# Chassis for a pneumatic fighting robot

**Who and why**
- A robot-fighting team needs a rolling base for a gas-powered flipper. Wheels, armour and arm are made separately.
- One is built a year.

**Performance**
- Drive: 1.8 m/s, short bursts of 450 N of push at the wheel rims, and 25 minutes at rated power per charge. 36 V supply.
- Weapon: throws a 50 kg opponent. Push of 2.15 kN at 1.2 m/s, 4.3 kN against a held load.
- At least 130 mm of travel. The line of push follows the arm through 20 degrees.
- Test shots without the arm must do no damage.

**Size and load**
- At rest, within 800 x 700 x 500 mm.
- At most 65 kg without wheels, armour and arm. The complete robot may weigh 100 kg and rest wholly on one wheel.

**Must fit**
- Wheels: 120 mm, on fixed 16 mm axles, driven by quarter-inch chain at 2.4:1.
- Arm: hinges on a 22 mm round bar, pushed through a 16 mm pin.
- Top armour: M8, six a side, 50, 150, 250, 350, 450 and 650 mm from the hinge end.
- Gas: filled 2 kg CO2 extinguisher bottle, 117 x 402 mm, with a 92 mm valve.

**Arena rules**
- Indoors, 10 to 25 °C, steel floor.
- One hand action cuts drive and weapon power. Gas can be dumped from outside. Lost radio signal stops everything.

**Cost**
- 4,000 euro for materials, bought parts and outside work. The team's labour is free.

**Shop**
- A general engineering workshop with welding, machining and assembly. Local suppliers offer casting, moulding, printing, sheet work, gear cutting, heat treatment, grinding, coating and circuit boards.

**Design reasoning**

## What the numbers ask for

Each wheel must give 225 N at a 60 mm radius, which is 13.5 N m. Through the 2.4:1 chain that is 5.6 N m at each drive sprocket. A speed of 1.8 m/s means 286 rpm at the wheel and 690 rpm at the sprocket.

The ram must push 4.3 kN. The frame must carry 100 kg, or 981 N, on one wheel. The bottle, the batteries and the ram are the bulky items, so they set the layout.

## Where the bottle can lie

Upright on the floor members, bottle and valve reach 25 + 402 + 92 = 519 mm, over the 500 mm limit. Lying level, the bottle must clear the regulator below it, which puts its axis about 200 mm up. Between the swinging ram and the arm's hinge bar, centred at 190 mm, its valve then has no room.

So the bottle lies on the centre line with its base raised 21 degrees. The valve passes under the bar, and the gas parts fit below the body. A bent dip tube reaches the top corner of the base, so the line draws vapour and not liquid.

The batteries stand low on both sides, two on the right and one on the left. The two motor controllers take the space left over. The ram stands at the far end between the two drives.

## A frame of one tube size

The frame is welded from S235 square tube, 20 x 20 x 2 mm. About 8.4 m of it weighs 9 kg. Solid bar of that size would weigh 26 kg and take the chassis past 65 kg.

The wheel guards set the wall. Suppose one guard takes the whole 981 N. Each of its two arms carries 490 N at 290 mm, or 142 N m. On a section modulus of 756 mm³ that is 188 MPa, against a yield of 235 MPa. A 1.5 mm wall would bring it to yield.

The outer end of each axle is clamped on the guard. The inner end sits in a blind socket in a 10 mm plate, which on the right keeps it away from the battery behind.

The two bars under the ram are solid. The bare rod's stop may pull 16 kN for a moment, an estimate still to be tested. Each bar then sees 4 kN x 47 mm = 188 N m, which is 141 MPa in solid bar and about 250 MPa in tube.

Acetal skids under the two stringers, one on each side of the ram's pivot, pass its push to the floor.

## A ram that outruns stock cylinders

A stock 63 mm cylinder rated at 10 bar gives 3.1 kN, too little. An 80 mm one is strong enough, but its heads are about 95 mm wide and the drives leave 88 mm.

The ram is therefore made for 16 bar with a 60 mm bore: 1.6 MPa x 2,827 mm² x 0.95 for friction = 4.3 kN. Four M8 tie rods clamp a steel barrel between C45 blocks 75 mm square. With the piston held at the end of its stroke they carry the gas load of 4.5 kN, or 31 MPa in each rod. The bare rod's stop, at 16 kN, would make that 109 MPa plus preload. The stroke is 150 mm.

The ram swings 24 degrees on a 20 mm pin in a bronze bush. At rest the barrel leans on the top end rail. Forward, the cap meets shoulders on the lugs.

The gas only pushes. The arm's weight and cords bring the rod back.

## Getting gas in fast enough

At 2.15 kN the cylinder needs 8 bar. Moving at 1.2 m/s it swallows 3.4 l/s, and at 16.3 g/l that is 55 g/s. The regulator (Kv 0.5), a 0.55 l buffer tank, the solenoid valve (Kv 2), a DN6 hose and a 6 mm throttle should pass about 62 g/s.

A larger throttle would send the bare rod harder into its bumper, which has little to spare. The bumper is a 25 mm polyurethane ring, helped by air squeezed past a close land round the rod.

## Drives: 5.64:1 in a 100 mm case

Each motor gives 1.28 N m at its controller's 20 A limit and runs at 4,500 rpm at its rated load. Driving the chain directly, two of them would push only 102 N. A single gear stage of the right ratio needs a 90-tooth wheel, 92 mm over the teeth and 53 mm off the motor's axis, which no 100 mm case can hold.

Two stages of 16 and 38 teeth, module 1, bring the output back onto the motor's axis. Sprocket torque is 1.28 x 5.64 x 0.94 = 6.8 N m, against the 5.6 needed. At rated load the sprocket turns at 798 rpm.

The last wheel carries 358 N at its teeth, about 120 MPa at the pinion's root. Gears and layshafts are hobbed from 16MnCr5 and case-hardened.

The chain pulls 305 N, 30 mm outside the nearer bearing. That bearing, a 6001, carries about 810 N from the chain alone.

Housing and end bell are turned and milled from aluminium, since two of each don't repay a casting pattern.

## Power, and how it is cut

Two motors at 8.5 A for 25 minutes use 7.1 Ah. At that draw a lead-acid battery gives roughly 60% of its rating. A 12 Ah block gives 7.2 Ah, with no reserve. A 17 Ah block gives about 10 Ah.

Three 17 Ah blocks in series make 36 V. Lithium would be lighter, but the price aim decides for lead-acid and the mass limit allows it.

A removable link lies between the right pair and the left battery, so pulling it cuts drives and weapon together. A failsafe sits in all three signal leads. A key-operated valve beside the bottle's neck dumps the gas, and a relief valve opens at 19 bar.

## Made pieces and bought pieces

- **Tube** is sawn and drilled. Most flat steel is laser-cut, and some of it folded, as for trays and saddles.
- **Ram blocks** are milled. Barrel, rod and pin are turned and ground.
- **The controller carrier and link bracket** are aluminium sheet. The side panel is routed polycarbonate.
- **Bought:** motors, bearings, sprockets, seals, rod end, valves, fittings, clamps, batteries and radio.

## Hoses and leads

The hose to the ram arches beside it, so it bends as the ram swings. The motor leads and the batteries' negative leads are tied to the left stringer.

## Building and servicing it

1. The ram's lugs are welded to their bars and reamed in line on the bench, then welded into the frame.
2. After painting come the manifold and firing line, the drives, the electrics and the batteries.
3. The ram is pinned in, then the bottle is lowered into its open clamps.
4. The link goes in last.

The controllers lift out on one carrier. To draw a drive, the ram must first be unpinned, because only 6.5 mm separates them.

## Check against the brief

- **Size:** met. 710 mm over the skids, 626 mm over the guards, 453 mm to the aerial's tip; 800, 700 and 500 are allowed.
- **Mass:** met by estimate, 58 kg of 65. To be weighed.
- **Speed:** met, 2.1 m/s at rated load for 1.8 asked.
- **Push at the rims:** met, 543 N before chain losses, against 450. Grip is to be tested, because tyres and skids touch the floor at the same level and share the weight. The tyres' share must be worked out, and the axles set lower if it is too small.
- **25 minutes:** to be tested. About 35 expected.
- **4.3 kN:** to be tested. The sum allows 5% for friction and has no other margin. If it falls short, the regulator must be set higher. **2.15 kN at 1.2 m/s:** to be tested. About 1.3 m/s expected.
- **Travel and swing:** met, 150 mm and 24 degrees, where 130 and 20 are needed.
- **50 kg throw:** to be tested. Its height depends on the arm and must be worked out with it.
- **Shots without the arm:** to be tested, including how the frame takes the upward kick. First the energy left for the bumper must be calculated.
- **100 kg on one wheel:** to be tested. At rest the guard's tube sees 188 MPa, below yield, but its welds and hard landings are unproven and still need their sums.
- **Wheel, arm, armour and bottle fits:** met, with 16 mm axle seats 60 mm up, a 22 mm hinge bar, a 16 mm rod eye, M8 nuts at the six places a side and clamps for 117 mm. The arm must arch over the bottle, whose top corner stands about 10 mm above a straight line from hinge to pin. The hinge bar is welded in, so the arm needs split bearings. The bar's strength must be checked once the arm's loads are known.
- **Arena rules:** met by the link, dump valve and failsafe, if the armour leaves link and valve within reach. At 10 to 25 °C the bottle gives about 44 to 63 bar, above the regulator's 16; how far repeated shots chill it isn't worked out yet.
- **Guarding of the chain drives:** missed. Fingers can reach the sprockets when the drives run with the armour off. Before release, each sprocket and its chain must get a fixed cover, which the model doesn't have. How it clears chain, idler and wheel has still to be worked out: the idler's arm stands only 15 mm from the chain's middle line, and neither the idler's bracket nor the wheel's width is settled. Until then the chains come off before the drives are run without armour.
- **Cost:** not costed. Quotes must be gathered and held against the 4,000 euro. Plain steel tube, lead-acid batteries and the extinguisher bottle serve it. The geared drives work against it.

Limits and open points:

- The bumper can't stop an arm. Any arm needs its own check strap, which the team has still to confirm.
- A bottle warmer than about 27 °C must be filled short.
- The skids can wear only 0.2 mm before their screw heads touch the floor. Their countersinks must be made deeper before release.

design.py (build123d, millimetres) builds the pieces and their assembly, and ends with product, the parts list, where each made piece names the folder of its shop programs. Its other words: bodies: what moves as one, the first standing still; joins: how the copies of a body hold; joints: a tree, each at 0 in the pose drawn; stops: copies that meet at the end of a range; couples: gears, screws, belts and cables; cables: drawn only; order: each copy with the way it comes from, and how far; show: about six seconds of the product at work; yearly: how many are made in a year; spec: the ratings, loads, sizes and flows of such a product; drives: what moves each axis; tools: tool points with their payload. Part 1 of 4:

FILE: design.py
"""Chassis of a pneumatic fighting robot, stripped for service: armour, wheels, chains and weapon arm are off.

x runs across, y from the valve end to the ram end, z up from the floor.
"""

import math

from build123d import *


# ---------------------------------------------------------------- frame
TUBE, TUBE_R = 20, 2
TUBE_WALL = 2
FRAME_L, FRAME_W, FRAME_H = 690, 370, 170
SKID_D, SKID_T = 40, 5
FAR_SKID_X, RAM_SKID_Y = 140, 620  # the pair under the ram takes its kick to the floor
FLOOR_Z = SKID_T + TUBE / 2  # middle of the bottom rails
FLOOR_TOP = SKID_T + TUBE
FRAME_TOP = SKID_T + FRAME_H
TOP_Z = FRAME_TOP - TUBE / 2  # middle of the top rails
OUTER_X = FRAME_W / 2
RAIL_X = OUTER_X - TUBE / 2
INNER_X = OUTER_X - TUBE
END_Y = FRAME_L - TUBE / 2
MID_Y = FRAME_L / 2
POST_L = FRAME_H - 2 * TUBE
STRINGER_X = 75
BAY_W = 2 * STRINGER_X - TUBE
CLEAR = {3: 3.4, 4: 4.5, 5: 5.5, 6: 6.6, 8: 9}  # ISO 273 medium
HEAD_CLEAR = {4: 8.5, 5: 10, 8: 14}
LOOSE_M4 = 5  # where the screws of one piece go into several welded members
RIVET_NUT_D, RIVET_NUT_L, RIVET_NUT_THREAD, RIVET_NUT_NECK = 6, 10.5, 4.5, 4.7  # M4, reduced head
PITCH = {3: 0.5, 4: 0.7, 5: 0.8, 6: 1, 8: 1.25, 16: 2, 20: 1.5}  # M20 is fine, as on piston rods
CORE = {3: 2.5, 4: 3.3, 5: 4.2, 6: 5, 8: 6.8, 16: 14, 20: 18.5}
DRILL_POINT, LEAD_IN = 140, 0.5
ARMOUR_NUT_YS = (50, 150, 250, 350, 450, 650)
ARMOUR_HOLE_Y, ARMOUR_HOLE_D = 550, 6
END_NUT_XS = (-150, -112, 112, 150)
POST_HOLE_ZS, POST_HOLE_D = (45, 83, 121, 159), 5
FLOOR_HOLE_Y = 45
BLOCK_W, BLOCK_D, BLOCK_H, BLOCK_R = 30, 25, 30, 3
BAR_D, BAR_Y = 22, 15
BAR_WALL = 3
BAR_Z = FRAME_TOP + BLOCK_H / 2
BAR_L = 2 * RAIL_X - BLOCK_W
STAY_W, STAY_T, STAY_X = 22, 3, 143
STAY_L = BAR_Z - BAR_D / 2 - FLOOR_TOP
CROSS_HOLE_X = 35

# wheel guards and the seats of the wheel axles
GUARD_OUT, GUARD_FLAT, GUARD_ANGLE = 313, 140, 31
GUARD_X = GUARD_OUT - TUBE / 2
GUARD_Z = FLOOR_TOP + TUBE / 2
GUARD_TOP = FLOOR_TOP + TUBE
GUARD_MIDDLE_L = GUARD_FLAT - TUBE * math.tan(math.radians(GUARD_ANGLE / 2))
GUARD_ARM_L = (GUARD_X - INNER_X) / math.sin(math.radians(GUARD_ANGLE))
IDLER_X, IDLER_Y, IDLER_HOLES = 236, 420, (15, 57)
IDLER_L = MID_Y + GUARD_FLAT / 2 + (GUARD_OUT - IDLER_X) / math.tan(math.radians(GUARD_ANGLE)) - IDLER_Y
AXLE_D, AXLE_BAR, AXLE_BLOCK_L, AXLE_SCREW_Y = 16, 15, 54, 18
AXLE_NIP = 0.3  # each half seat is this much shallow, so that the cap squeezes the axle
AXLE_Z = GUARD_TOP + AXLE_BAR
PLATE_T, AXLE_PLATE_W, AXLE_PLATE_T = 5, 50, 10
AXLE_SOCKET = (AXLE_D + 0.3, 6)  # blind: its floor stops the axle short of the battery

# ---------------------------------------------------------------- batteries
BATTERY_W, BATTERY_L, BATTERY_H, BATTERY_LID = 76, 181, 167, 22
BATTERY_FOOT_R = 2
RECESS_W, RECESS_L, RECESS_H = 24, 48, 14
POST_X, POST_Y, POST_Z, POST_W, POST_T = 26, 78, 160, 12, 2
TRAY_T, TRAY_R, TRAY_LIP, TRAY_PLAY = 3, 3, 35, 0.5
TRAY_Z = SKID_T + 5  # the straps pass under the trays, and the rails keep them off the floor
TRAY_W = INNER_X - STRINGER_X - TUBE / 2
TRAY_X = INNER_X - TRAY_W / 2
TRAY_WINDOW, TRAY_NOTCH = (40, 110), (28, 3)
BATTERY_X, BATTERY_Z = 125.5, TRAY_Z + TRAY_T
BATTERY_TOP = BATTERY_Z + BATTERY_H
LEFT_BATTERY_Y, RIGHT_PAIR_Y, BATTERY_GAP = 188, 315, 1
BATTERY_STEP = BATTERY_L + BATTERY_GAP
STRAP_W, STRAP_T = 25, 1.5
STRAP_YS = (192, 217, 412)  # left, near right, far right
BUCKLE_XS = (-118, 135, 102)

# ---------------------------------------------------------------- bottle and cradle
BOTTLE_D, BOTTLE_L, BOTTLE_TILT = 117, 402, 21
BOTTLE_WALL, BOTTLE_BAR = 6, 57  # CO2 at 20 degrees
NECK_D, NECK_Y, NECK_Z = 45, 107, 160
DIP_D, DIP_BORE, DIP_KNEE, DIP_R, DIP_MOUTH = 10, 7, 40, 60, (-45, 383)  # the dip tube is bent up into the top corner of the base
CLAMP_STATIONS = (92, 250)  # from the neck's face
LINER_T, LINER_W, BAND_T, BAND_W, TRUNNION_D = 4, 34, 0.8, 24, 13
LINER_LIP, LOOP_WINDOW, TRUNNION_END = 2.5, 9, (9, 1)
LINER_SQUEEZE, LIP_SQUEEZE = 0.6, 1  # on the bottle, and on the saddle's wings
BOTTLE_TRUNNION, BOTTLE_BOLT_R, BOTTLE_ROLL = 19, 67, 4
SADDLE_T, SADDLE_W, SADDLE_R = 4, 50, 4
SADDLE_DROP, SADDLE_WING = 74, 80  # inside sizes
SADDLE_BASE = round(2 * ((BOTTLE_D / 2 + LINER_T + LINER_LIP - LIP_SQUEEZE) * math.sqrt(2) - SADDLE_DROP))  # the bottle lies in the vee of the wings
BEAM_DROP = SADDLE_DROP + SADDLE_T + TUBE / 2
BEAM_L = 2 * STRINGER_X + TUBE

# ---------------------------------------------------------------- ram; heights count from the pivot pin
RAM_LEAN = 6
RAM_SWING, STROKE, BORE, PRESSURE = 24, 150, 60, 16  # degrees, mm, mm, bar
HEAD_W, BARREL_D, ROD_D, TIE_PITCH, TIE_D = 75, 70, 40, 58, 8
PIVOT_Z, PIN_D = 47, 20
PIVOT_Y = FRAME_L - TUBE + TUBE_R - (BARREL_D / 2 + TUBE_R + (FRAME_TOP - TUBE_R - PIVOT_Z) * math.sin(math.radians(RAM_LEAN))) / math.cos(math.radians(RAM_LEAN))
TANG_W, TANG_R, TANG_FILLET, BUSH_D = 25, 19, 9, 26
BUSH_PRESS = 0.045  # s7 in H7
CAP_BOTTOM, CAP_TOP = 22, 58
CAP_PORT, CAP_PORT_DRILLED = (-HEAD_W / 2, 14, 36), 28  # in the left face, where the hose has room to bend
THROTTLE_D, THROTTLE_X = 6, -14  # from the port into the barrel; with the DN6 hose it sets the ram's speed
CAP_RECESS = (52, 1.5)  # lets the gas under the piston while it rests on the cap
HEAD_BOTTOM, HEAD_H, HEAD_PORT, RETAINER_T = 239, 42, 20, 12
HEAD_PORT_L = 20  # tapped right through to the rod way
SPOT_D, SPOT_DEPTH = 27, 0.8
SEAT_DEPTH, SEAT_PLAY, HEAD_WAY_D = 8, 0.06, 44
HEAD_LAND = (ROD_D + 0.2, 3.5)  # close round the rod: it throttles the air above the piston to a cushion, and backs the bumper
BARREL_BOTTOM = CAP_TOP - SEAT_DEPTH
BARREL_L = HEAD_BOTTOM + SEAT_DEPTH - BARREL_BOTTOM
BARREL_END_D, BARREL_END_L, BARREL_GROOVE_AT = 69.9, 10, 2.5
CORD, CORD_GROOVE, CORD_DEPTH = 2, 2.7, 1.5  # O-rings and their grooves
HEAD_TOP = HEAD_BOTTOM + HEAD_H
GLAND_D, GLAND_H, GLAND_SLOT = 60, 34, (5, 3)
GLAND_PILOT_D, GLAND_PILOT_L, GLAND_FLANGE_D, GLAND_FLANGE_T, GLAND_RING_AT = 52, 12, 64, 5, -7
SEAL_W, SEAL_H, SEAL_GROOVE, SEAL_LIPS = 5, 7, 7.5, (0.4, 0.2)  # the piston's lip ring, and how far its inner and its sliding lip are pressed in
WIPER_D, WIPER_H, WIPER_AT = 48, 4, 24
RUN = 0.05  # running clearance, off the shaft
BUMPER = (39, 52, 25)  # bore, outside, height: stretched over the rod, it ends the stroke, with room to swell
SKIRT_L, HUB_L = BARREL_L - STROKE - BUMPER[2], 15  # the piston's hub stands inside the bumper
PISTON_L = SKIRT_L + HUB_L
PISTON_D, SEAL_AT, STRIP_AT, STRIP_W, STRIP_T = 59.6, 3, 13.5, 6, 1.5
STUD_D, STUD_L, STUD_RELIEF, STUD_TAPPED, STUD_DRILLED = 20, 24, (17.7, 3), 27, 30
ROD_BOTTOM, ROD_TOP = BARREL_BOTTOM + PISTON_L, 333
ROD_L = ROD_TOP - ROD_BOTTOM
ROD_FLATS, ROD_FLATS_L = 36, 12
EYE_Z, EYE_D, EYE_W, EYE_BORE, EYE_BALL, EYE_BALL_W, EYE_STUD, EYE_TILT = 374, 42, 15, 16, 28.58, 21, 66, 15  # rod end M16, ISO 12240-4
EYE_THREAD, EYE_TAPPED, EYE_DRILLED = 40, 30, 36
TIE_IN, TIE_TAPPED, TIE_DRILLED, TIE_THREAD = 14, 17, 22, 20
TIE_L = HEAD_TOP + RETAINER_T + 10 - (CAP_TOP - TIE_IN)
LUG_T, LUG_R, LUG_GAP, LUG_FOOT, LUG_STOP = 10, 18, 26, 37, (20, 26)
LUG_BAR_Y = 25
PIN_HEAD, PIN_SCREW_AT = (42, 4), 16  # one screw through its head keeps the pin in, and still in the lugs
PIN_L = LUG_GAP + 2 * LUG_T + 2

# ---------------------------------------------------------------- drives; places count outward from the housing's inner end
DRIVE_Y, DRIVE_Z, DRIVE_D, HOUSING_L = 552, 93, 100, 109
DRIVE_X, MOUNT_X = 47, 170  # the housing's inner end, which leaves the ram's cap room to swing, and the motor plate's face
BELL_T = MOUNT_X - DRIVE_X - HOUSING_L
MOTOR_ROOM_D, BULKHEAD, BULKHEAD_T = 92, 77, 8
MOTOR_D, MOTOR_L, MOTOR_PILOT, MOTOR_SHAFT = 84, 72, (24, 3), (8, 19)
FAN_ROOM = 10  # inside the motor, behind its front wall
MOTOR_RPM, MOTOR_NM, MOTOR_PEAK_NM, GEAR_EFFICIENCY = 4500, 0.53, 1.28, 0.94  # the peak is that at the boards' limit of 20 A
MOTOR_SCREW_R, MOTOR_SCREW_ANGLES, MOTOR_SCREW_GRIP = 30, (60, 180, 300), 12
COVER_T, COVER_SPIGOT, COVER_SCREW_R = 3, 4, 30
COVER_RECESS = (86, 3)  # lets the air pass the motor's back
LEAD_HOLE_D, LEAD_HOLE_AT = 12, 15
LEAD_SLOT = 8  # the motor's lead slides along it as the motor goes in
AIR_HOLE_D, AIR_OUT_AT, AIR_OUT_ANGLES, AIR_IN_RS, AIR_IN_ANGLES = 8, 69, (-20, 0, 20), (16, 37), range(30, 360, 60)  # the motor's cooling air
MODULE, PINION_TEETH, WHEEL_TEETH, BACKLASH, FACE = 1, 16, 38, 0.06, 10
STAGE = WHEEL_TEETH / PINION_TEETH
LAY_X = MODULE * (PINION_TEETH + WHEEL_TEETH) / 2
GEAR_ROOM_D, GEAR_SEAT_D, PRESS = 42, 10, 0.02
PINION_PRESS = 0.01  # light, for its thin hardened rim: the bore is ground to suit the motor's shaft
FIRST_STAGE = BULKHEAD + BULKHEAD_T + 2
SECOND_STAGE = FIRST_STAGE + FACE + 1
LAY_BEARING, OUT_BEARING = (8, 19, 6, 11.5), (12, 28, 8, 17.1)  # 698 and 6001: bore, outside, width, inner ring
BEARING_FIT, RELIEF = 0.006, (14, 1)
LAY_START = BULKHEAD + BULKHEAD_T - LAY_BEARING[2]
LAY_PINION = (FIRST_STAGE + FACE - LAY_START, HOUSING_L - 1 - LAY_START)
LAY_L = HOUSING_L + LAY_BEARING[2] - LAY_START
LAY_POCKET = LAY_BEARING[2] + 0.2  # in the end bell; gives the layshaft its end float
DRIFT_D = 11  # a drift backs the bearing's inner ring through it while the layshaft is pressed in; the motor plate covers it
NOSE_D, NOSE_L, LIP = 40, 17, (22, 2)
BELL_L = BELL_T + NOSE_L
CLIP_GROOVE, INNER_BEARING = (29.4, 1.3), 3  # DIN 472
CLIP_T, BORE_CLIP = 1.2, (4.8, 2.9, 2, 5.4)  # lug, back, plier hole, gap
OUTER_BEARING = BELL_L - LIP[1] - OUT_BEARING[2]
CASE_SCREW_R, CASE_SCREW_ANGLES, DOWEL_ANGLES, DOWEL = 42, (90, 180, 270), (70, 250), (5, 12)
CASE_TAPPED, CASE_DRILLED, COUNTERBORE = 14, 17, (10, 5.5)
DOWEL_HOLE = (4.8, 7, 8)  # drill, depth reamed, depth drilled
DOWEL_SLOT_L = 7  # in the housing the first dowel locates the end bell; the second only clocks it, in a slot, H7 wide, that points at the first
MOUNT_R, MOUNT_ANGLES = 39, (45, 135, 225, 315)
MOTOR_PLATE_W, BEARER_W = 80, 30
SPROCKET_X, SPROCKET_TEETH, CHAIN_PITCH, CHAIN_ROLLER = 211, 22, 6.35, 3.3  # ANSI 25 chain
SPROCKET_D, SPROCKET_T, SPROCKET_HUB, SPROCKET_L = 48, 2.8, 38, 22
SHAFT_L = SPROCKET_X + 2 - DRIVE_X - SECOND_STAGE
COLLAR_D = 16
COLLAR = tuple(HOUSING_L - SECOND_STAGE + z for z in (INNER_BEARING + OUT_BEARING[2], OUTER_BEARING))
KEYS = {2: (8, 1.2, 1), 3: (8, 1.8, 1.4), 4: (16, 2.5, 1.8)}  # DIN 6885 width: length, depth in shaft, depth in hub
SPROCKET_KEY_AT = SHAFT_L - 12
DRIVE_BAND_X, DRIVE_BAND_W, DRIVE_TRUNNION, DRIVE_BOLT_R = 91, 22, 30, 56

# ---------------------------------------------------------------- gas
G14, G38, G12 = (13.16, 1.337, 11.8), (16.66, 1.337, 15.25), (20.96, 1.814, 19)  # ISO 228: diameter, pitch, tap drill
W218, E25 = (21.8, 1.814), (26, 1.814)  # bottle outlet DIN 477 no. 6; bottle neck 25E
NIPPLE_L = {G14: 12, G38: 12, G12: 14}  # studs, ISO 1179
PORT_TAPPED, PORT_DRILLED = {G14: 16, G38: 16, G12: 19}, {G14: 19, G38: 19, G12: 22}  # full thread for the whole stud, then the tap's lead
PORT_L = 14  # the G1/4 and G3/8 ports of bought units
FOOT_TAPPED = 10  # the fixing holes of bought units
MANIFOLD_L, MANIFOLD_W, MANIFOLD_H, MANIFOLD_Y, GALLERY_H, GALLERY_D = 140, 40, 50, 335, 30, 14
GALLERY_Z = FLOOR_TOP + GALLERY_H
TOP_PORT_X, MANIFOLD_TAPPED, MANIFOLD_DRILLED = 34, 12, 15
TANK_D, TANK_L, TANK_X = 84, 130, -12  # off the middle, so that a spanner reaches the vent union
REGULATOR_INLET = (22, 22)  # out from its axis, up from its foot
RISER_X, LINE_Z = -101, 175
SOLENOID_W, SOLENOID_SCREWS = 42, ((-14, -11), (-14, 11))
SHELF_W, SHELF_SLOT, SHELF_EXHAUST_D = 44, 8, 14
LINE_ELBOW, COUPLING_L, HOSE_NUT_H = 28, 92, 24
VENT_X, VENT_Y, VENT_Z = 54, 490, 214
PIPE_D, PIPE_WALL, PIPE_R, PIPE_IN, UNION_L, UNION_NUT = 12, 1.5, 30, 12, 26, 14
UNION_FLATS = 22  # nut of a 12L union, ISO 8434-1
LONG_UNION_L = 54  # brings its nut past the cradle post, where a spanner has room
P_CLIP_D, P_CLIP_W, P_CLIP_WIDE, P_CLIP_T, P_CLIP_LINER, P_CLIP_BEND = PIPE_D, 12, 14.4, 0.8, 1.5, 1.5  # rubber-lined P-clip
P_CLIP_HOLE, P_CLIP_HX, P_CLIP_END, P_CLIP_RUN, P_CLIP_ARC, P_CLIP_LEGS, P_CLIP_Z = 5.3, 13.5, 19.5, 5.93, 289, 1.8, 145
PIPE_POST_X = VENT_X + P_CLIP_D / 2 + P_CLIP_LINER + P_CLIP_T  # the face that the clip lies on
PIPE_RUN = VENT_Y - MANIFOLD_Y - MANIFOLD_W / 2 - LONG_UNION_L + PIPE_IN
PIPE_RISE = VENT_Z - GALLERY_Z - UNION_L + PIPE_IN
OUTLET_AT, OUTLET_X, FERRULE_L = 29, 30, 46
DUMP_AT, DUMP_TURN, DUMP_BODY, DUMP_AXIS, DUMP_SCREW = (-42, 58, 157), 22, (42, 25, 35), 22, 11
TAB_W, TAB_T, TAB_R = 36, 4, 4
TAPE_T, BAR_TAPE, SHORT_TAPE, RAIL_TAPE_YS, TAPE_W = 0.3, (-138, -52), -40, (88, 270), 16
TIE_X, TIE_BAND, THREAD_TAPE_L = 128, (3, 1), 12
TIE_MOUNT, TIE_MOUNT_AT = (19, 1.5, 11, 4), (111, 243)  # foot, its thickness, bridge, its height
HOSE_D, VENT_HOSE_D = 13, 9

# ---------------------------------------------------------------- electrics
BOARD_L, BOARD_T = 90, 1.6
BOARD_H, BOARD_HOLES, BOARD_Z = 80, (82, 72), 128
BOARD_YS, STANDOFF_L = (429, 336), 35
CARRIER_T, CARRIER_L, CARRIER_H, CARRIER_WINDOW = 5, 190, 94, (50, 26)
CARRIER_Y = sum(BOARD_YS) / 2
CARRIER_SCREWS = ((310, TOP_Z), (425, TOP_Z), (MID_Y, 100))  # y, z
BOARD_X = -INNER_X + CARRIER_T + STANDOFF_L
TERMINALS = {"plus": (-31, 32), "minus": (-31, -32), "motor": (-5, -32), "radio": (38, -27), "trigger": (27, 35)}  # on the board
HEADER_IN, PEG_AT, PEG_D = 8, 7.3, 3  # a Mega-Fit header's first pins stand behind the end of its lead, and its peg before them
BRACKET_T, BRACKET_R, BRACKET_Y, BRACKET_L = 3, 3, 32, 93
DECK_Z, DECK_X, BRACKET_DOWN, BRACKET_UP, BRACKET_SLOT = 183, 118, 157, 207, (48, 54)
BRACKET_SCREW_YS = (70, 115)
LINK_Y, LINK_SCREW_Z, LINK_SCREW_PITCH, LINK_BODY = 56, 198, 19, (22, 37, 40)
FUSE_AT, FUSE_SCREWS, FUSE_BODY = (136, 62), ((-6, 7), (6, -7)), (24, 54, 16)
SWITCH_AT, SWITCH_SCREW_PITCH, SWITCH_BODY = (137, 109), 20, (18, 28, 22)
AERIAL_AT, AERIAL_L, AERIAL_LEAN, AERIAL_STUD = (153, 62), 262, (6, 7), 10
PANEL_T, PANEL_L, PANEL_H, PANEL_R = 4, 182, 122, 4
PANEL_SCREWS = ((TUBE / 2, 64), (TUBE / 2, 140), (35, TOP_Z), (95, TOP_Z), (168, TOP_Z))  # y, z
TRIGGER_AT, TRIGGER_BODY, TRIGGER_SCREW_PITCH, LAMP_AT, LAMP_D = (142, 128), (62, 30, 22), 52, (98, 138), 8
TRIGGER_CASE_H = 12
PANEL_HOLE_AT, PANEL_HOLE_D, PANEL_BUNDLE_D = (86, 110), 16, 10
TRIGGER_TIE_YS, TIE_TAIL, TIE_TAIL_RISE, TIE_HOLE_D = (145, 158), 50, 50, 3.4
LEAD_TAPE_AT, LEAD_TAPE_TURN, LEAD_TAPE = (34, 172, 46), 35, (9, 22)  # round the leads that leave the receiver: bundle, length
CHARGE_PLUG_AT, CHARGE_PLUG_TURN, CHARGE_PLUG = (-53, 10, 158), 25, (20, 8, 6)
LOOM_Y, LOOM_H, LOOM_BAND = 446, 12, (4.8, 1.3)  # the tie that holds the motor and battery leads to the left stringer
RECEIVER_Y, RECEIVER_BODY, RECEIVER_TUBE_Y = 222, (112, 62, 31), 241
PACK_AT, PACK_BODY, FAILSAFE_AT, FAILSAFE_BODY = (74, 38), (48, 24, 14), (74, 70), (46, 30, 14)

UP, DOWN, RIGHT, LEFT, FAR, NEAR = (0, 0, 1), (0, 0, -1), (1, 0, 0), (-1, 0, 0), (0, 1, 0), (0, -1, 0)
ON_FLOOR = (Align.CENTER, Align.CENTER, Align.MIN)
HANGING = (Align.CENTER, Align.CENTER, Align.MAX)
SIDES = (-1, 1)  # left, right


# ================================================================ features that many pieces share
def facing(at, way):
    """The place at a point whose z axis points that way."""
    return Location(Plane(origin=at, z_dir=way))


def around(radius, angles):
    return [(radius * math.cos(math.radians(a)), radius * math.sin(math.radians(a))) for a in angles]


def half_section(points):
    """Half the section of a round piece, from (diameter, z) corners."""
    with BuildSketch(Plane.XZ) as section:
        Polygon(*[(d / 2, z) for d, z in points], align=None)
    return section.sketch.faces()[0]


def round_at(at, way, d, length, mode=Mode.ADD):
    with Locations(facing(at, way)):
        Cylinder(d / 2, length, align=ON_FLOOR, mode=mode)


def hexagon_at(at, way, flats, length, mode=Mode.ADD):
    outline = Face(Wire.make_polygon(around(flats / math.sqrt(3), range(0, 360, 60))))
    extrude(facing(at, way) * outline, amount=length, dir=way, mode=mode)


def hole_at(at, way, d, depth):
    round_at(at, way, d, depth, Mode.SUBTRACT)


def lead_in(at, way, d):
    """The chamfer at the mouth of a bore."""
    with Locations(facing(at, way)):
        Cone(d / 2 + LEAD_IN, d / 2, LEAD_IN, align=ON_FLOOR, mode=Mode.SUBTRACT)


def point_length(d):
    return d / 2 / math.tan(math.radians(DRILL_POINT / 2))


def drilled_at(at, way, d, depth):
    """A blind hole that ends in the drill's point."""
    hole_at(at, way, d, depth)
    with Locations(facing(Vector(at) + Vector(way) * depth, way)):
        Cone(d / 2, 0, point_length(d), align=ON_FLOOR, mode=Mode.SUBTRACT)


def tapped_at(at, way, d, core, tapped, drilled):
    drilled_at(at, way, core, drilled)
    hole_at(at, way, d, tapped)


def sawn_tube(length, start=0, end=0):
    """Square tube along x from 0 to length on its centre line, its ends mitred by so many degrees."""
    lean_start, lean_end = (TUBE * math.tan(math.radians(a)) for a in (start, end))
    with BuildPart() as tube:
        with BuildSketch(Plane.YZ.offset(-TUBE)):
            RectangleRounded(TUBE, TUBE, TUBE_R)
            Rectangle(TUBE - 2 * TUBE_WALL, TUBE - 2 * TUBE_WALL, mode=Mode.SUBTRACT)
        extrude(amount=length + 2 * TUBE)
        with BuildSketch():
            Polygon((-lean_start, -TUBE), (length - lean_end, -TUBE), (length + lean_end, TUBE), (lean_start, TUBE), align=None)
        extrude(amount=TUBE, both=True, mode=Mode.INTERSECT)
    return tube.part


def countersunk_from(xs, face, d, depth=TUBE):
    """Holes drilled from the wall that looks toward face; a countersink breaks the edge there."""
    return [((x, face[1] * TUBE / 2, face[2] * TUBE / 2), tuple(-v for v in face), d, depth, True) for x in xs]


def down_through(xs, d):
    return countersunk_from(xs, UP, d) + countersunk_from(xs, DOWN, d, TUBE_WALL)


def across(xs, d):
    return countersunk_from(xs, NEAR, d) + countersunk_from(xs, FAR, d, TUBE_WALL)


def rivet_nut_holes(xs, face):
    """Countersunk holes in the one wall whose outside looks toward face."""
    return countersunk_from(xs, face, RIVET_NUT_D, TUBE_WALL)


def screw_wells(xs, face, d):
    """The screw's head passes through the wall that looks toward face, and bears on the other one."""
    mouths = [(x, face[1] * TUBE / 2, face[2] * TUBE / 2) for x in xs]
    return [(at, tuple(-v for v in face), *hole) for at in mouths for hole in ((CLEAR[d], TUBE, False), (HEAD_CLEAR[d], TUBE_WALL, True))]


def drilled_tube(length, start, end, holes):
    with BuildPart() as tube:
        add(sawn_tube(length, start, end))
        for at, way, d, depth, countersunk in holes:
            hole_at(at, way, d, depth)
            if countersunk:
                lead_in(at, way, d)
    return tube.part


def folded_strip(corners, thickness, radius):
    """The section of a folded sheet: corners of its inside face from left to right, the metal on their right hand, radius inside."""
    ways = [(Vector(b) - Vector(a)).normalized() for a, b in zip(corners, corners[1:])]
    normals = [Vector(w.Y, -w.X) for w in ways]
    shifts = [normals[0], *((a + b) / (1 + a.dot(b)) for a, b in zip(normals, normals[1:])), normals[-1]]
    outside = [Vector(c) + s * thickness for c, s in zip(corners, shifts)]
    with BuildSketch() as strip:
        Polygon(*outside, *reversed(corners), align=None)
        for k in range(1, len(corners) - 1):
            to_left = ways[k - 1].cross(ways[k]).Z > 0
            for corner, inner in ((corners[k], to_left), (outside[k], not to_left)):
                fillet(strip.vertices().sort_by_distance(Vector(corner))[0], radius if inner else radius + thickness)
    return strip.sketch


def involute_teeth(teeth):
    """Outline of a spur gear, 20 degree pressure angle, a tooth on +x."""
    pitch = MODULE * teeth / 2
    base, tip, root = pitch * math.cos(math.radians(20)), pitch + MODULE, pitch - 1.25 * MODULE

    def involute(radius):
        angle = math.acos(min(base / radius, 1))
        return math.tan(angle) - angle

    def flank(radius, tooth, side):
        half = (math.pi * MODULE / 2 - BACKLASH) / (2 * pitch) + involute(pitch) - involute(radius)
        return around(radius, [360 * tooth / teeth + side * math.degrees(half)])[0]

    edges = []
    for tooth in range(teeth):
        for side in SIDES:
            edges.append(Edge.make_line(flank(root, tooth, side), flank(base, tooth, side)))
            edges.append(Edge.make_three_point_arc(*(flank(r, tooth, side) for r in (base, (base + tip) / 2, tip))))
        edges.append(Edge.make_line(flank(tip, tooth, -1), flank(tip, tooth, 1)))
        edges.append(Edge.make_line(flank(root, tooth, 1), flank(root, tooth + 1, -1)))
    return Face(Wire(edges))


def shaft_keyway(d, z, key):
    length, depth, _ = KEYS[key]
    seat = Plane(origin=(d / 2 - depth, 0, z), x_dir=UP, z_dir=RIGHT)
    with BuildSketch(seat) as slot:
        SlotOverall(length, key)
    extrude(slot.sketch, amount=key, mode=Mode.SUBTRACT)


def hub_keyway(d, length, key):
    with Locations((0, 0, -length)):
        Box(d / 2 + KEYS[key][2], key, 3 * length, align=(Align.MIN, Align.CENTER, Align.MIN), mode=Mode.SUBTRACT)


# ================================================================ frame: each tube is its length, two mitres and its holes
def along_top_rail(ys):
    return [y - TUBE for y in ys]


def under_saddle(station):
    """y and z of the middle of a cradle beam's underside."""
    tilt, drop = math.radians(BOTTLE_TILT), BEAM_DROP + TUBE / 2
    return NECK_Y + station * math.cos(tilt) + drop * math.sin(tilt), NECK_Z + station * math.sin(tilt) - drop * math.cos(tilt)


ARMOUR_HOLES = countersunk_from(along_top_rail(ARMOUR_NUT_YS), DOWN, CLEAR[8]) + down_through(along_top_rail([ARMOUR_HOLE_Y]), ARMOUR_HOLE_D)  # the welded nuts keep a flat seat
END_RAIL_L = FRAME_W - TUBE
SIDE_RAIL = (FRAME_L - TUBE, 45, -45, [])
NEAR_RAIL = (END_RAIL_L, 45, -45, rivet_nut_holes([RAIL_X], DOWN))
FAR_RAIL = (END_RAIL_L, 45, -45, rivet_nut_holes([RAIL_X + s * FAR_SKID_X for s in SIDES], DOWN))
TOP_END_RAIL = (END_RAIL_L, 45, -45, countersunk_from([RAIL_X + x for x in END_NUT_XS], NEAR, CLEAR[6]))
LEFT_TOP_RAIL = (END_Y - TUBE, 0, 45, ARMOUR_HOLES + screw_wells(along_top_rail(y for y, z in CARRIER_SCREWS if z == TOP_Z), FAR, 4))
RIGHT_TOP_RAIL = (END_Y - TUBE, 0, -45, ARMOUR_HOLES + rivet_nut_holes(along_top_rail(y for y, z in PANEL_SCREWS if z == TOP_Z), NEAR) + rivet_nut_holes(along_top_rail(BRACKET_SCREW_YS), FAR))
HINGE_POST = (POST_L + TUBE, 0, 0, across([z - FLOOR_TOP for z in POST_HOLE_ZS], POST_HOLE_D) + rivet_nut_holes([z - FLOOR_TOP for y, z in PANEL_SCREWS if z < TOP_Z], DOWN))
POST = (POST_L, 0, 0, [])
STRINGER = (FRAME_L - 2 * TUBE, 0, 0, down_through([FLOOR_HOLE_Y - TUBE], ARMOUR_HOLE_D) + rivet_nut_holes([RAM_SKID_Y - TUBE], DOWN))
CROSS_TUBE = (BAY_W, 0, 0, screw_wells([BAY_W / 2 + s * CROSS_HOLE_X for s in SIDES], DOWN, 5))
GUARD_MIDDLE = (GUARD_MIDDLE_L, GUARD_ANGLE / 2, -GUARD_ANGLE / 2, [])
GUARD_ARM = (GUARD_ARM_L, GUARD_ANGLE / 2, GUARD_ANGLE - 90, [])
IDLER_ARM = (IDLER_L, 0, 90 - GUARD_ANGLE, down_through(IDLER_HOLES, CLEAR[6]))
CRADLE_BEAM = (BEAM_L, 0, 0, screw_wells([BEAM_L / 2], FAR, 8))
NEAR_CRADLE_POST, FAR_CRADLE_POST = ((under_saddle(station)[1] - FLOOR_TOP, 0, BOTTLE_TILT, []) for station in CLAMP_STATIONS)


def make_side_rail():
    return drilled_tube(*SIDE_RAIL)


def make_near_rail():
    return drilled_tube(*NEAR_RAIL)


def make_far_rail():
    return drilled_tube(*FAR_RAIL)


def make_top_end_rail():
    return drilled_tube(*TOP_END_RAIL)


def make_left_top_rail():
    return drilled_tube(*LEFT_TOP_RAIL)


def make_right_top_rail():
    return drilled_tube(*RIGHT_TOP_RAIL)


def make_hinge_post():
    return drilled_tube(*HINGE_POST)


def make_post():
    return drilled_tube(*POST)


def make_stringer():
    return drilled_tube(*STRINGER)


def make_lug_bar():
    with BuildPart() as bar:
        Box(BAY_W, TUBE, TUBE, align=(Align.MIN, Align.CENTER, Align.CENTER))
    return bar.part


def make_cross_tube():
    return drilled_tube(*CROSS_TUBE)


def make_guard_middle():
    return drilled_tube(*GUARD_MIDDLE)


def make_guard_arm():
    return drilled_tube(*GUARD_ARM)


def make_idler_arm():
    return drilled_tube(*IDLER_ARM)


def make_cradle_beam():
    return drilled_tube(*CRADLE_BEAM)


def make_near_cradle_post():
    return drilled_tube(*NEAR_CRADLE_POST)


def make_far_cradle_post():
    return drilled_tube(*FAR_CRADLE_POST)


def make_hinge_block():
    with BuildPart() as block:
        with BuildSketch(Plane.YZ):
            RectangleRounded(BLOCK_D, BLOCK_H, BLOCK_R)
        extrude(amount=BLOCK_W / 2, both=True)
    return block.part


def make_cross_bar():
    with BuildPart() as bar:
        with BuildSketch(Plane.YZ):
            Circle(BAR_D / 2)
            Circle(BAR_D / 2 - BAR_WALL, mode=Mode.SUBTRACT)
        extrude(amount=BAR_L / 2, both=True)
    return bar.part


def make_stay():
    with BuildPart() as stay:
        Box(STAY_W, STAY_T, STAY_L, align=ON_FLOOR)
    return stay.part


def axle_half(hole_d):
    """Half of the wheel axle's clamp; its joint face is z = 0, the metal lies below."""
    with BuildPart() as half:
        Box(AXLE_BLOCK_L, AXLE_BAR, AXLE_BAR, align=HANGING)
        hole_at((0, -AXLE_BAR / 2, AXLE_NIP), FAR, AXLE_D, AXLE_BAR)
        with GridLocations(2 * AXLE_SCREW_Y, 1, 2, 1):
            Hole(hole_d / 2)
    return half.part


def make_axle_seat():
    return axle_half(6)


def make_axle_cap():
    return axle_half(CLEAR[6])


AXLE_PLATE_HOLE, AXLE_PLATE_SCREW = AXLE_Z - FLOOR_TOP, CARRIER_SCREWS[2][1] - FLOOR_TOP


def make_axle_plate():  # takes the inner end of the wheel axle
    with BuildPart() as plate:
        Box(AXLE_PLATE_W, POST_L, AXLE_PLATE_T, align=(Align.CENTER, Align.MIN, Align.MIN))
        hole_at((0, AXLE_PLATE_HOLE, AXLE_PLATE_T), DOWN, *AXLE_SOCKET)
        lead_in((0, AXLE_PLATE_HOLE, AXLE_PLATE_T), DOWN, AXLE_SOCKET[0])
        hole_at((0, AXLE_PLATE_SCREW, 0), UP, LOOSE_M4, AXLE_PLATE_T)
    return plate.part


MOTOR_PLATE_UP, MOTOR_PLATE_HOLE = FLOOR_TOP + POST_L / 2 - DRIVE_Z, NOSE_D + 0.4


def make_motor_plate():
    with BuildPart() as plate:
        with BuildSketch():
            with Locations((0, MOTOR_PLATE_UP)):
                Rectangle(MOTOR_PLATE_W, POST_L)
            Circle(MOTOR_PLATE_HOLE / 2, mode=Mode.SUBTRACT)
            with Locations(*around(MOUNT_R, MOUNT_ANGLES)):
                Circle(CLEAR[6] / 2, mode=Mode.SUBTRACT)
        extrude(amount=PLATE_T)
    return plate.part


BEARER_L, BEARER_HOLE = MOUNT_X - BAY_W / 2, MOUNT_X - DRIVE_BAND_X


def make_bearer():  # carries the drive's band
    with BuildPart() as bearer:
        with BuildSketch():
            Rectangle(BEARER_L, BEARER_W, align=(Align.MIN, Align.CENTER))
            with Locations((BEARER_HOLE, 0)):
                Circle(CLEAR[6] / 2, mode=Mode.SUBTRACT)
        extrude(amount=PLATE_T)
    return bearer.part


SHELF_ENDS = (-INNER_X - RISER_X, -MANIFOLD_L / 2 - 3 - RISER_X)  # from the valve's middle: at the axle plate, and on the stringer


def make_valve_shelf():  # keeps the solenoid valve, with the firing line on it, from turning in its thread
    with BuildPart() as shelf:
        with BuildSketch():
            with Locations((sum(SHELF_ENDS) / 2, 0)):
                Rectangle(SHELF_ENDS[1] - SHELF_ENDS[0], SHELF_W)
            Circle(SHELF_EXHAUST_D / 2, mode=Mode.SUBTRACT)
            with Locations(*SOLENOID_SCREWS):
                SlotOverall(SHELF_SLOT, CLEAR[5], mode=Mode.SUBTRACT)
        extrude(amount=PLATE_T)
    return shelf.part


PIPE_POST_HOLE = P_CLIP_Z - FLOOR_TOP
PIPE_POST_L = PIPE_POST_HOLE + 10


def make_pipe_post():
    with BuildPart() as post:
        Box(AXLE_BAR, AXLE_BAR, PIPE_POST_L, align=ON_FLOOR)
        hole_at((-AXLE_BAR / 2, 0, PIPE_POST_HOLE), RIGHT, 5, AXLE_BAR)
    return post.part


# trays: the batteries' middles, and the straps' middles
LEFT_TRAY = ([0], [STRAP_YS[0] - LEFT_BATTERY_Y])
RIGHT_TRAY = ([s * BATTERY_STEP / 2 for s in SIDES], [y - RIGHT_PAIR_Y for y in STRAP_YS[1:]])


def tray_inside(batteries):
    return max(batteries) + BATTERY_L / 2 + TRAY_PLAY


def tray_cutouts(batteries, straps):
    with BuildSketch() as cutouts:
        with Locations(*[(0, y) for y in batteries]):
            SlotOverall(TRAY_WINDOW[1], TRAY_WINDOW[0], rotation=90)
        with Locations(*[(side * TRAY_W / 2, y) for side in SIDES for y in straps]):
            Rectangle(2 * TRAY_NOTCH[1], TRAY_NOTCH[0])
    return cutouts.sketch


def tray(batteries, straps):
    end = tray_inside(batteries)
    with BuildPart() as pan:
        with BuildSketch(Plane.YZ):
            add(folded_strip([(-end, TRAY_LIP), (-end, TRAY_T), (end, TRAY_T), (end, TRAY_LIP)], TRAY_T, TRAY_R))
        extrude(amount=TRAY_W / 2, both=True)
        extrude(tray_cutouts(batteries, straps), amount=TRAY_T, mode=Mode.SUBTRACT)
    return pan.part


def make_left_tray():
    return tray(*LEFT_TRAY)


def make_right_tray():
    return tray(*RIGHT_TRAY)


def make_saddle():
    reach = SADDLE_WING * math.sqrt(0.5)
    half = SADDLE_BASE / 2
    with BuildPart() as saddle:
        with BuildSketch(Plane.XZ):
            add(folded_strip([(-half - reach, SADDLE_T + reach), (-half, SADDLE_T), (half, SADDLE_T), (half + reach, SADDLE_T + reach)], SADDLE_T, SADDLE_R))
        extrude(amount=SADDLE_W / 2, both=True)
        hole_at((0, 0, 0), UP, CLEAR[8], SADDLE_T)
    return saddle.part


def lug_corners():
    """The lug's straight sides, from the nose's front round the stop shoulder and the foot to the nose's back."""
    tilt, foot = math.radians(RAM_SWING - RAM_LEAN), FLOOR_TOP - PIVOT_Z
    stop = [(-CAP_BOTTOM * math.sin(tilt) - t * math.cos(tilt), CAP_BOTTOM * math.cos(tilt) - t * math.sin(tilt)) for t in LUG_STOP]
    front, back = around(LUG_R, (130, 40))
    return [front, stop[0], stop[1], (stop[1][0], foot), (LUG_FOOT, foot), (LUG_FOOT, foot + 6), back]


def make_ram_lug():
    corners = lug_corners()
    with BuildPart() as lug:
        with BuildSketch():
            with BuildLine():
                Polyline(*corners)
                ThreePointArc(corners[-1], (0, LUG_R), corners[0])
            make_face()
        extrude(amount=LUG_T)
        Hole(PIN_D / 2)
        lead_in((0, 0, 0), UP, PIN_D)
        hole_at((-PIN_SCREW_AT, 0, 0), UP, 5, LUG_T)
    return lug.part


TAB_UP = BAR_Z - DUMP_AT[2] + TAB_T
TAB_REACH = DUMP_AT[1] - BAR_Y - BAR_D / 2
TAB_HOLES = [(x, TAB_REACH + y) for x, y in around(DUMP_SCREW, (DUMP_TURN, DUMP_TURN + 180))]
TAB_END = TAB_REACH + 13


def make_valve_tab():
    with BuildPart() as tab:
        with BuildSketch(Plane.YZ):
            add(folded_strip([(TAB_T, TAB_UP), (TAB_T, TAB_T), (TAB_END, TAB_T)], TAB_T, TAB_R))
        extrude(amount=TAB_W / 2, both=True)
        with Locations(*TAB_HOLES):
            Hole(CLEAR[5] / 2)
    return tab.part


SKID_EDGE, SKID_SINK = 1.5, 9.4


def make_skid():
    with BuildPart() as skid:
        revolve(half_section([(SKID_SINK, 0), (SKID_D - 2 * SKID_EDGE, 0), (SKID_D, SKID_EDGE), (SKID_D, SKID_T), (CLEAR[4], SKID_T), (CLEAR[4], (SKID_SINK - CLEAR[4]) / 2)]), Axis.Z)
    return skid.part


# ================================================================ ram
TIE_PLACES = [(a * TIE_PITCH / 2, b * TIE_PITCH / 2) for a, b in ((1, 1), (-1, 1), (-1, -1), (1, -1))]

def make_ram_cap():
    with BuildPart() as cap:
        with Locations((0, 0, CAP_BOTTOM)):
            Box(HEAD_W, HEAD_W, CAP_TOP - CAP_BOTTOM, align=ON_FLOOR)
        with BuildSketch(Plane.YZ) as tang:
            Circle(TANG_R)
            Rectangle(2 * TANG_R, CAP_BOTTOM, align=(Align.CENTER, Align.MIN))
            with Locations((0, CAP_BOTTOM)):
                Rectangle(HEAD_W, 1, align=(Align.CENTER, Align.MIN))
            fillet([v for v in tang.vertices() if abs(v.Y - CAP_BOTTOM) < 0.01 and abs(v.X) < TANG_R + 1], TANG_FILLET)
        extrude(amount=TANG_W / 2, both=True)
        hole_at((-TANG_W / 2, 0, 0), RIGHT, BUSH_D, TANG_W)
        lead_in((TANG_W / 2, 0, 0), LEFT, BUSH_D)
        hole_at((0, 0, CAP_TOP), DOWN, BARREL_D, SEAT_DEPTH)
        lead_in((0, 0, CAP_TOP), DOWN, BARREL_D)
        hole_at((0, 0, BARREL_BOTTOM), DOWN, *CAP_RECESS)
        hole_at((THROTTLE_X, *CAP_PORT[1:]), UP, THROTTLE_D, CAP_TOP)
        tapped_at(CAP_PORT, RIGHT, G38[0], G38[2], PORT_TAPPED[G38], CAP_PORT_DRILLED)
        for x, y in TIE_PLACES:
            tapped_at((x, y, CAP_TOP), DOWN, TIE_D, CORE[TIE_D], TIE_TAPPED, TIE_DRILLED)
    return cap.part


def make_ram_head():
    with BuildPart() as head:
        Box(HEAD_W, HEAD_W, HEAD_H, align=ON_FLOOR)
        hole_at((0, 0, 0), UP, BARREL_D, SEAT_DEPTH)
        lead_in((0, 0, 0), UP, BARREL_D)
        hole_at((0, 0, 0), UP, HEAD_LAND[0], HEAD_H)
        hole_at((0, 0, SEAT_DEPTH + HEAD_LAND[1]), UP, HEAD_WAY_D, HEAD_H)
        hole_at((0, 0, HEAD_H), DOWN, GLAND_PILOT_D, GLAND_PILOT_L + 1)
        lead_in((0, 0, HEAD_H), DOWN, GLAND_PILOT_D)
        port = (0, -HEAD_W / 2, HEAD_PORT)
        hole_at(port, FAR, SPOT_D, SPOT_DEPTH)
        hole_at(port, FAR, G38[0], HEAD_PORT_L)
        lead_in((0, SPOT_DEPTH - HEAD_W / 2, HEAD_PORT), FAR, G38[0])
        with Locations(*TIE_PLACES):
            Hole(CLEAR[TIE_D] / 2)
    return head.part


RETAINER_PLAY = 0.4


def make_retainer():
    with BuildPart() as plate:
        Box(HEAD_W, HEAD_W, RETAINER_T, align=ON_FLOOR)
        Hole((GLAND_D + RETAINER_PLAY) / 2)
        hole_at((0, 0, 0), UP, GLAND_FLANGE_D + RETAINER_PLAY, GLAND_FLANGE_T)
        lead_in((0, 0, 0), UP, GLAND_FLANGE_D + RETAINER_PLAY)
        with Locations(*TIE_PLACES):
            Hole(CLEAR[TIE_D] / 2)
    return plate.part


def groove(d, bottom, z, width):
    return [(d, z), (bottom, z), (bottom, z + width), (d, z + width)]


BARREL_GROOVE_D = BARREL_D - 2 * CORD_DEPTH
BARREL_MOUTH = (BORE + 2, 3)  # lead-in for the piston seals


def make_barrel():
    end = [(BORE, BARREL_MOUTH[1]), (BARREL_MOUTH[0], 0), (BARREL_END_D - 2 * LEAD_IN, 0), (BARREL_END_D, LEAD_IN), *groove(BARREL_END_D, BARREL_GROOVE_D, BARREL_GROOVE_AT, CORD_GROOVE), (BARREL_END_D, BARREL_END_L), (BARREL_D, BARREL_END_L)]
    with BuildPart() as barrel:
        revolve(half_section(end + [(d, BARREL_L - z) for d, z in reversed(end)]), Axis.Z)
    return barrel.part


GLAND_PILOT = GLAND_PILOT_D - SEAT_PLAY
GLAND_GROOVE_D, GLAND_EDGE = GLAND_PILOT_D - 2 * CORD_DEPTH, 1


def make_gland():
    outside = [(GLAND_PILOT - 2 * LEAD_IN, -GLAND_PILOT_L), (GLAND_PILOT, LEAD_IN - GLAND_PILOT_L), *groove(GLAND_PILOT, GLAND_GROOVE_D, GLAND_RING_AT, CORD_GROOVE), (GLAND_PILOT, 0),
               (GLAND_FLANGE_D, 0), (GLAND_FLANGE_D, GLAND_FLANGE_T), (GLAND_D, GLAND_FLANGE_T), (GLAND_D, GLAND_H - GLAND_EDGE), (GLAND_D - 2 * GLAND_EDGE, GLAND_H)]
    inside = [(ROD_D + 2 * LEAD_IN, -GLAND_PILOT_L), (ROD_D, LEAD_IN - GLAND_PILOT_L), *groove(ROD_D, WIPER_D, WIPER_AT, WIPER_H), (ROD_D, GLAND_H)]
    with BuildPart() as gland:
        revolve(half_section(outside + inside[::-1]), Axis.Z)
        with Locations((0, 0, GLAND_H)):  # for a hook spanner
            Box(GLAND_D, *GLAND_SLOT, align=HANGING, mode=Mode.SUBTRACT)
    return gland.part


PISTON_GROOVES = [(BORE - 2 * SEAL_W, SEAL_AT, SEAL_GROOVE), (BORE - 2 * STRIP_T, STRIP_AT, STRIP_W)]
ROD_RUN_D, ROD_EDGE, STUD_EDGE = ROD_D - 2 * RUN, 1.5, 1  # ground under size for the chrome


def make_piston():
    grooves = [corner for bottom, z, width in PISTON_GROOVES for corner in groove(PISTON_D, bottom, z, width)]
    with BuildPart() as piston:
        revolve(half_section([(0, 0), (PISTON_D - 2 * LEAD_IN, 0), (PISTON_D, LEAD_IN), *grooves, (PISTON_D, SKIRT_L - LEAD_IN), (PISTON_D - 2 * LEAD_IN, SKIRT_L), (ROD_RUN_D, SKIRT_L), (ROD_RUN_D, PISTON_L), (0, PISTON_L)]), Axis.Z)
        tapped_at((0, 0, PISTON_L), DOWN, STUD_D, CORE[STUD_D], STUD_TAPPED, STUD_DRILLED)
    return piston.part


def make_piston_rod():
    with BuildPart() as rod:
        revolve(half_section([(0, -STUD_L), (STUD_D - 2 * STUD_EDGE, -STUD_L), (STUD_D, STUD_EDGE - STUD_L), (STUD_D, -STUD_RELIEF[1]), (STUD_RELIEF[0], -STUD_RELIEF[1]), (STUD_RELIEF[0], 0),
                              (ROD_RUN_D, 0), (ROD_RUN_D, ROD_L - ROD_EDGE), (ROD_RUN_D - 2 * ROD_EDGE, ROD_L), (0, ROD_L)]), Axis.Z)
        tapped_at((0, 0, ROD_L), DOWN, EYE_BORE, CORE[EYE_BORE], EYE_TAPPED, EYE_DRILLED)
        with Locations(*[(s * (ROD_FLATS + ROD_D) / 2, 0, ROD_L) for s in SIDES]):
            Box(ROD_D, ROD_D, ROD_FLATS_L, align=HANGING, mode=Mode.SUBTRACT)
    return rod.part


TIE_EDGE = 1


def make_tie_rod():
    with BuildPart() as rod:
        Cylinder(TIE_D / 2, TIE_L, align=ON_FLOOR)
        chamfer(rod.edges().filter_by(GeomType.CIRCLE), TIE_EDGE)
    return rod.part


PIN_RUN_D, PIN_EDGE = PIN_D - RUN, 1


def make_pivot_pin():
    with BuildPart() as pin:
        revolve(half_section([(0, -PIN_HEAD[1]), (PIN_HEAD[0], -PIN_HEAD[1]), (PIN_HEAD[0], 0), (PIN_RUN_D, 0), (PIN_RUN_D, PIN_L - PIN_EDGE), (PIN_RUN_D - 2 * PIN_EDGE, PIN_L), (0, PIN_L)]), Axis.Z)
        hole_at((-PIN_SCREW_AT, 0, -PIN_HEAD[1]), UP, CLEAR[5], PIN_HEAD[1])
    return pin.part


# ================================================================ drive
AIR_OUTLETS = [((x * DRIVE_D / 2, y * DRIVE_D / 2, AIR_OUT_AT), (-x, -y, 0)) for x, y in around(1, AIR_OUT_ANGLES)]


def make_drive_housing():
    face, floor = HOUSING_L, BULKHEAD + BULKHEAD_T
    with BuildPart() as housing:
        Cylinder(DRIVE_D / 2, HOUSING_L, align=ON_FLOOR)
        hole_at((0, 0, 0), UP, MOTOR_ROOM_D, BULKHEAD)
        lead_in((0, 0, 0), UP, MOTOR_ROOM_D)
        Hole(MOTOR_PILOT[0] / 2)
        lead_in((0, 0, BULKHEAD), UP, MOTOR_PILOT[0])
        for x in (0, LAY_X):
            hole_at((x, 0, face), DOWN, GEAR_ROOM_D, face - floor)
        hole_at((LAY_X, 0, floor), DOWN, LAY_BEARING[1], LAY_BEARING[2])
        lead_in((LAY_X, 0, floor), DOWN, LAY_BEARING[1])
        hole_at((LAY_X, 0, LAY_START), DOWN, *RELIEF)
        for x, y in around(MOTOR_SCREW_R, MOTOR_SCREW_ANGLES):
            hole_at((x, y, face), DOWN, CLEAR[5], face - BULKHEAD)
            hole_at((x, y, face), DOWN, COUNTERBORE[0], face - BULKHEAD - MOTOR_SCREW_GRIP)
        for x, y in around(CASE_SCREW_R, CASE_SCREW_ANGLES):
            tapped_at((x, y, face), DOWN, 5, CORE[5], CASE_TAPPED, CASE_DRILLED)
        locating, clocking = ((x, y, face) for x, y in around(CASE_SCREW_R, DOWEL_ANGLES))
        tapped_at(locating, DOWN, DOWEL[0], *DOWEL_HOLE)
        lead_in(locating, DOWN, DOWEL[0])
        drilled_at(clocking, DOWN, DOWEL_HOLE[0], DOWEL_HOLE[2])
        with BuildSketch(Plane(origin=clocking)):
            SlotOverall(DOWEL_SLOT_L, DOWEL[0], rotation=DOWEL_ANGLES[1])
        extrude(amount=-DOWEL_HOLE[1], mode=Mode.SUBTRACT)
        chamfer(housing.edges(Select.LAST).group_by(Axis.Z)[-1], LEAD_IN)
        hole_at((-DRIVE_D / 2, 0, LEAD_HOLE_AT), RIGHT, LEAD_HOLE_D, DRIVE_D / 4)
        with Locations((-DRIVE_D / 2, 0, 0)):
            Box(DRIVE_D / 4, LEAD_SLOT, LEAD_HOLE_AT, align=ON_FLOOR, mode=Mode.SUBTRACT)
        for at, way in AIR_OUTLETS:
            hole_at(at, way, AIR_HOLE_D, DRIVE_D / 4)
    return housing.part


def make_end_bell():
    bore = OUT_BEARING[1]
    inside = [(bore + 2 * LEAD_IN, 0), (bore, LEAD_IN), *groove(bore, CLIP_GROOVE[0], INNER_BEARING - CLIP_GROOVE[1], CLIP_GROOVE[1]), (bore, BELL_L - LIP[1]), (LIP[0], BELL_L - LIP[1]), (LIP[0], BELL_L)]
    outside = [(NOSE_D - 2 * LEAD_IN, BELL_L), (NOSE_D, BELL_L - LEAD_IN), (NOSE_D, BELL_T), (DRIVE_D - 2 * LEAD_IN, BELL_T), (DRIVE_D, BELL_T - LEAD_IN), (DRIVE_D, LEAD_IN), (DRIVE_D - 2 * LEAD_IN, 0)]
    with BuildPart() as bell:
        revolve(half_section(inside + outside), Axis.Z)
        hole_at((LAY_X, 0, 0), UP, LAY_BEARING[1], LAY_POCKET)
        lead_in((LAY_X, 0, 0), UP, LAY_BEARING[1])
        hole_at((LAY_X, 0, LAY_POCKET), UP, *RELIEF)
        hole_at((LAY_X, 0, 0), UP, DRIFT_D, BELL_T)
        with Locations(*around(MOUNT_R, MOUNT_ANGLES)):
            Hole(6 / 2)
        for x, y in around(CASE_SCREW_R, DOWEL_ANGLES):
            hole_at((x, y, 0), UP, DOWEL[0] - PRESS, BELL_T)
            lead_in((x, y, 0), UP, DOWEL[0] - PRESS)
        with Locations(*[(x, y, BELL_T) for x, y in around(CASE_SCREW_R, CASE_SCREW_ANGLES)]):
            CounterBoreHole(CLEAR[5] / 2, COUNTERBORE[0] / 2, COUNTERBORE[1])
    return bell.part


COVER_SPIGOT_D = MOTOR_ROOM_D - 0.2


AIR_INLETS = [at for radius in AIR_IN_RS for at in around(radius, AIR_IN_ANGLES)]


def make_drive_cover():
    with BuildPart() as cover:
        revolve(half_section([(0, -COVER_T), (DRIVE_D, -COVER_T), (DRIVE_D, 0), (COVER_SPIGOT_D, 0), (COVER_SPIGOT_D, COVER_SPIGOT - LEAD_IN), (COVER_SPIGOT_D - 2 * LEAD_IN, COVER_SPIGOT), (0, COVER_SPIGOT)]), Axis.Z)
        hole_at((0, 0, COVER_SPIGOT), DOWN, *COVER_RECESS)
        with Locations(*[facing((s * COVER_SCREW_R, 0, -COVER_T), DOWN) for s in SIDES]):
            CounterSinkHole(CLEAR[4] / 2, SKID_SINK / 2, counter_sink_angle=90)
        with Locations(*AIR_INLETS):
            Hole(AIR_HOLE_D / 2)
    return cover.part


def keyed_gear(teeth, bore, key, tight=0):
    with BuildPart() as gear:
        extrude(involute_teeth(teeth), amount=FACE, dir=UP)
        Hole((bore - tight) / 2)
        lead_in((0, 0, 0), UP, bore - tight)
        lead_in((0, 0, FACE), DOWN, bore - tight)
        hub_keyway(bore, FACE, key)
    return gear.part


def make_motor_pinion():
    return keyed_gear(PINION_TEETH, MOTOR_SHAFT[0], 2, PINION_PRESS)


def make_gear_wheel():
    return keyed_gear(WHEEL_TEETH, GEAR_SEAT_D, 3)


JOURNAL_D, GEAR_FIT_D, SHAFT_D = LAY_BEARING[0] + BEARING_FIT, GEAR_SEAT_D + PRESS, OUT_BEARING[0] + BEARING_FIT
SHOULDER_R = 0.5
LAY_KEY_AT = LAY_PINION[0] - FACE / 2 - SHOULDER_R


def make_layshaft():
    width = LAY_BEARING[2]
    with BuildPart() as shaft:
        revolve(half_section([(0, 0), (JOURNAL_D - 2 * LEAD_IN, 0), (JOURNAL_D, LEAD_IN), (JOURNAL_D, width), (GEAR_FIT_D, width), (GEAR_FIT_D, LAY_L - width),
                              (JOURNAL_D, LAY_L - width), (JOURNAL_D, LAY_L - LEAD_IN), (JOURNAL_D - 2 * LEAD_IN, LAY_L), (0, LAY_L)]), Axis.Z)
        extrude(Pos(0, 0, LAY_PINION[0]) * involute_teeth(PINION_TEETH), amount=LAY_PINION[1] - LAY_PINION[0], dir=UP)
        fillet([e for e in shaft.edges().filter_by(GeomType.CIRCLE) if abs(e.radius - GEAR_FIT_D / 2) < 0.001 and round(e.arc_center.Z, 3) in LAY_PINION], SHOULDER_R)
        shaft_keyway(GEAR_SEAT_D, LAY_KEY_AT, 3)
    return shaft.part


SPROCKET_SEAT, SPROCKET_SEAT_D = COLLAR[1] + OUT_BEARING[2] + 1, OUT_BEARING[0] - PRESS


def make_output_shaft():
    with BuildPart() as shaft:
        revolve(half_section([(0, 0), (GEAR_FIT_D - 2 * LEAD_IN, 0), (GEAR_FIT_D, LEAD_IN), (GEAR_FIT_D, FACE), (SHAFT_D, FACE), (SHAFT_D, COLLAR[0]), (COLLAR_D, COLLAR[0]), (COLLAR_D, COLLAR[1]), (SHAFT_D, COLLAR[1]),
                              (SHAFT_D, SPROCKET_SEAT), (SPROCKET_SEAT_D, SPROCKET_SEAT + 1), (SPROCKET_SEAT_D, SHAFT_L - LEAD_IN), (SPROCKET_SEAT_D - 2 * LEAD_IN, SHAFT_L), (0, SHAFT_L)]), Axis.Z)
        shaft_keyway(GEAR_SEAT_D, FACE / 2, 3)
        shaft_keyway(OUT_BEARING[0], SPROCKET_KEY_AT, 4)
    return shaft.part


# ================================================================ gas and electrics, made here
# manifold ports: mouth, way in, thread
END_PORT = ((-MANIFOLD_L / 2, 0, GALLERY_H), RIGHT, G38)
GALLERY_L = MANIFOLD_L / 2 + VENT_X + 2
TOP_PORT_L = MANIFOLD_H - GALLERY_H  # tapped right through into the gallery
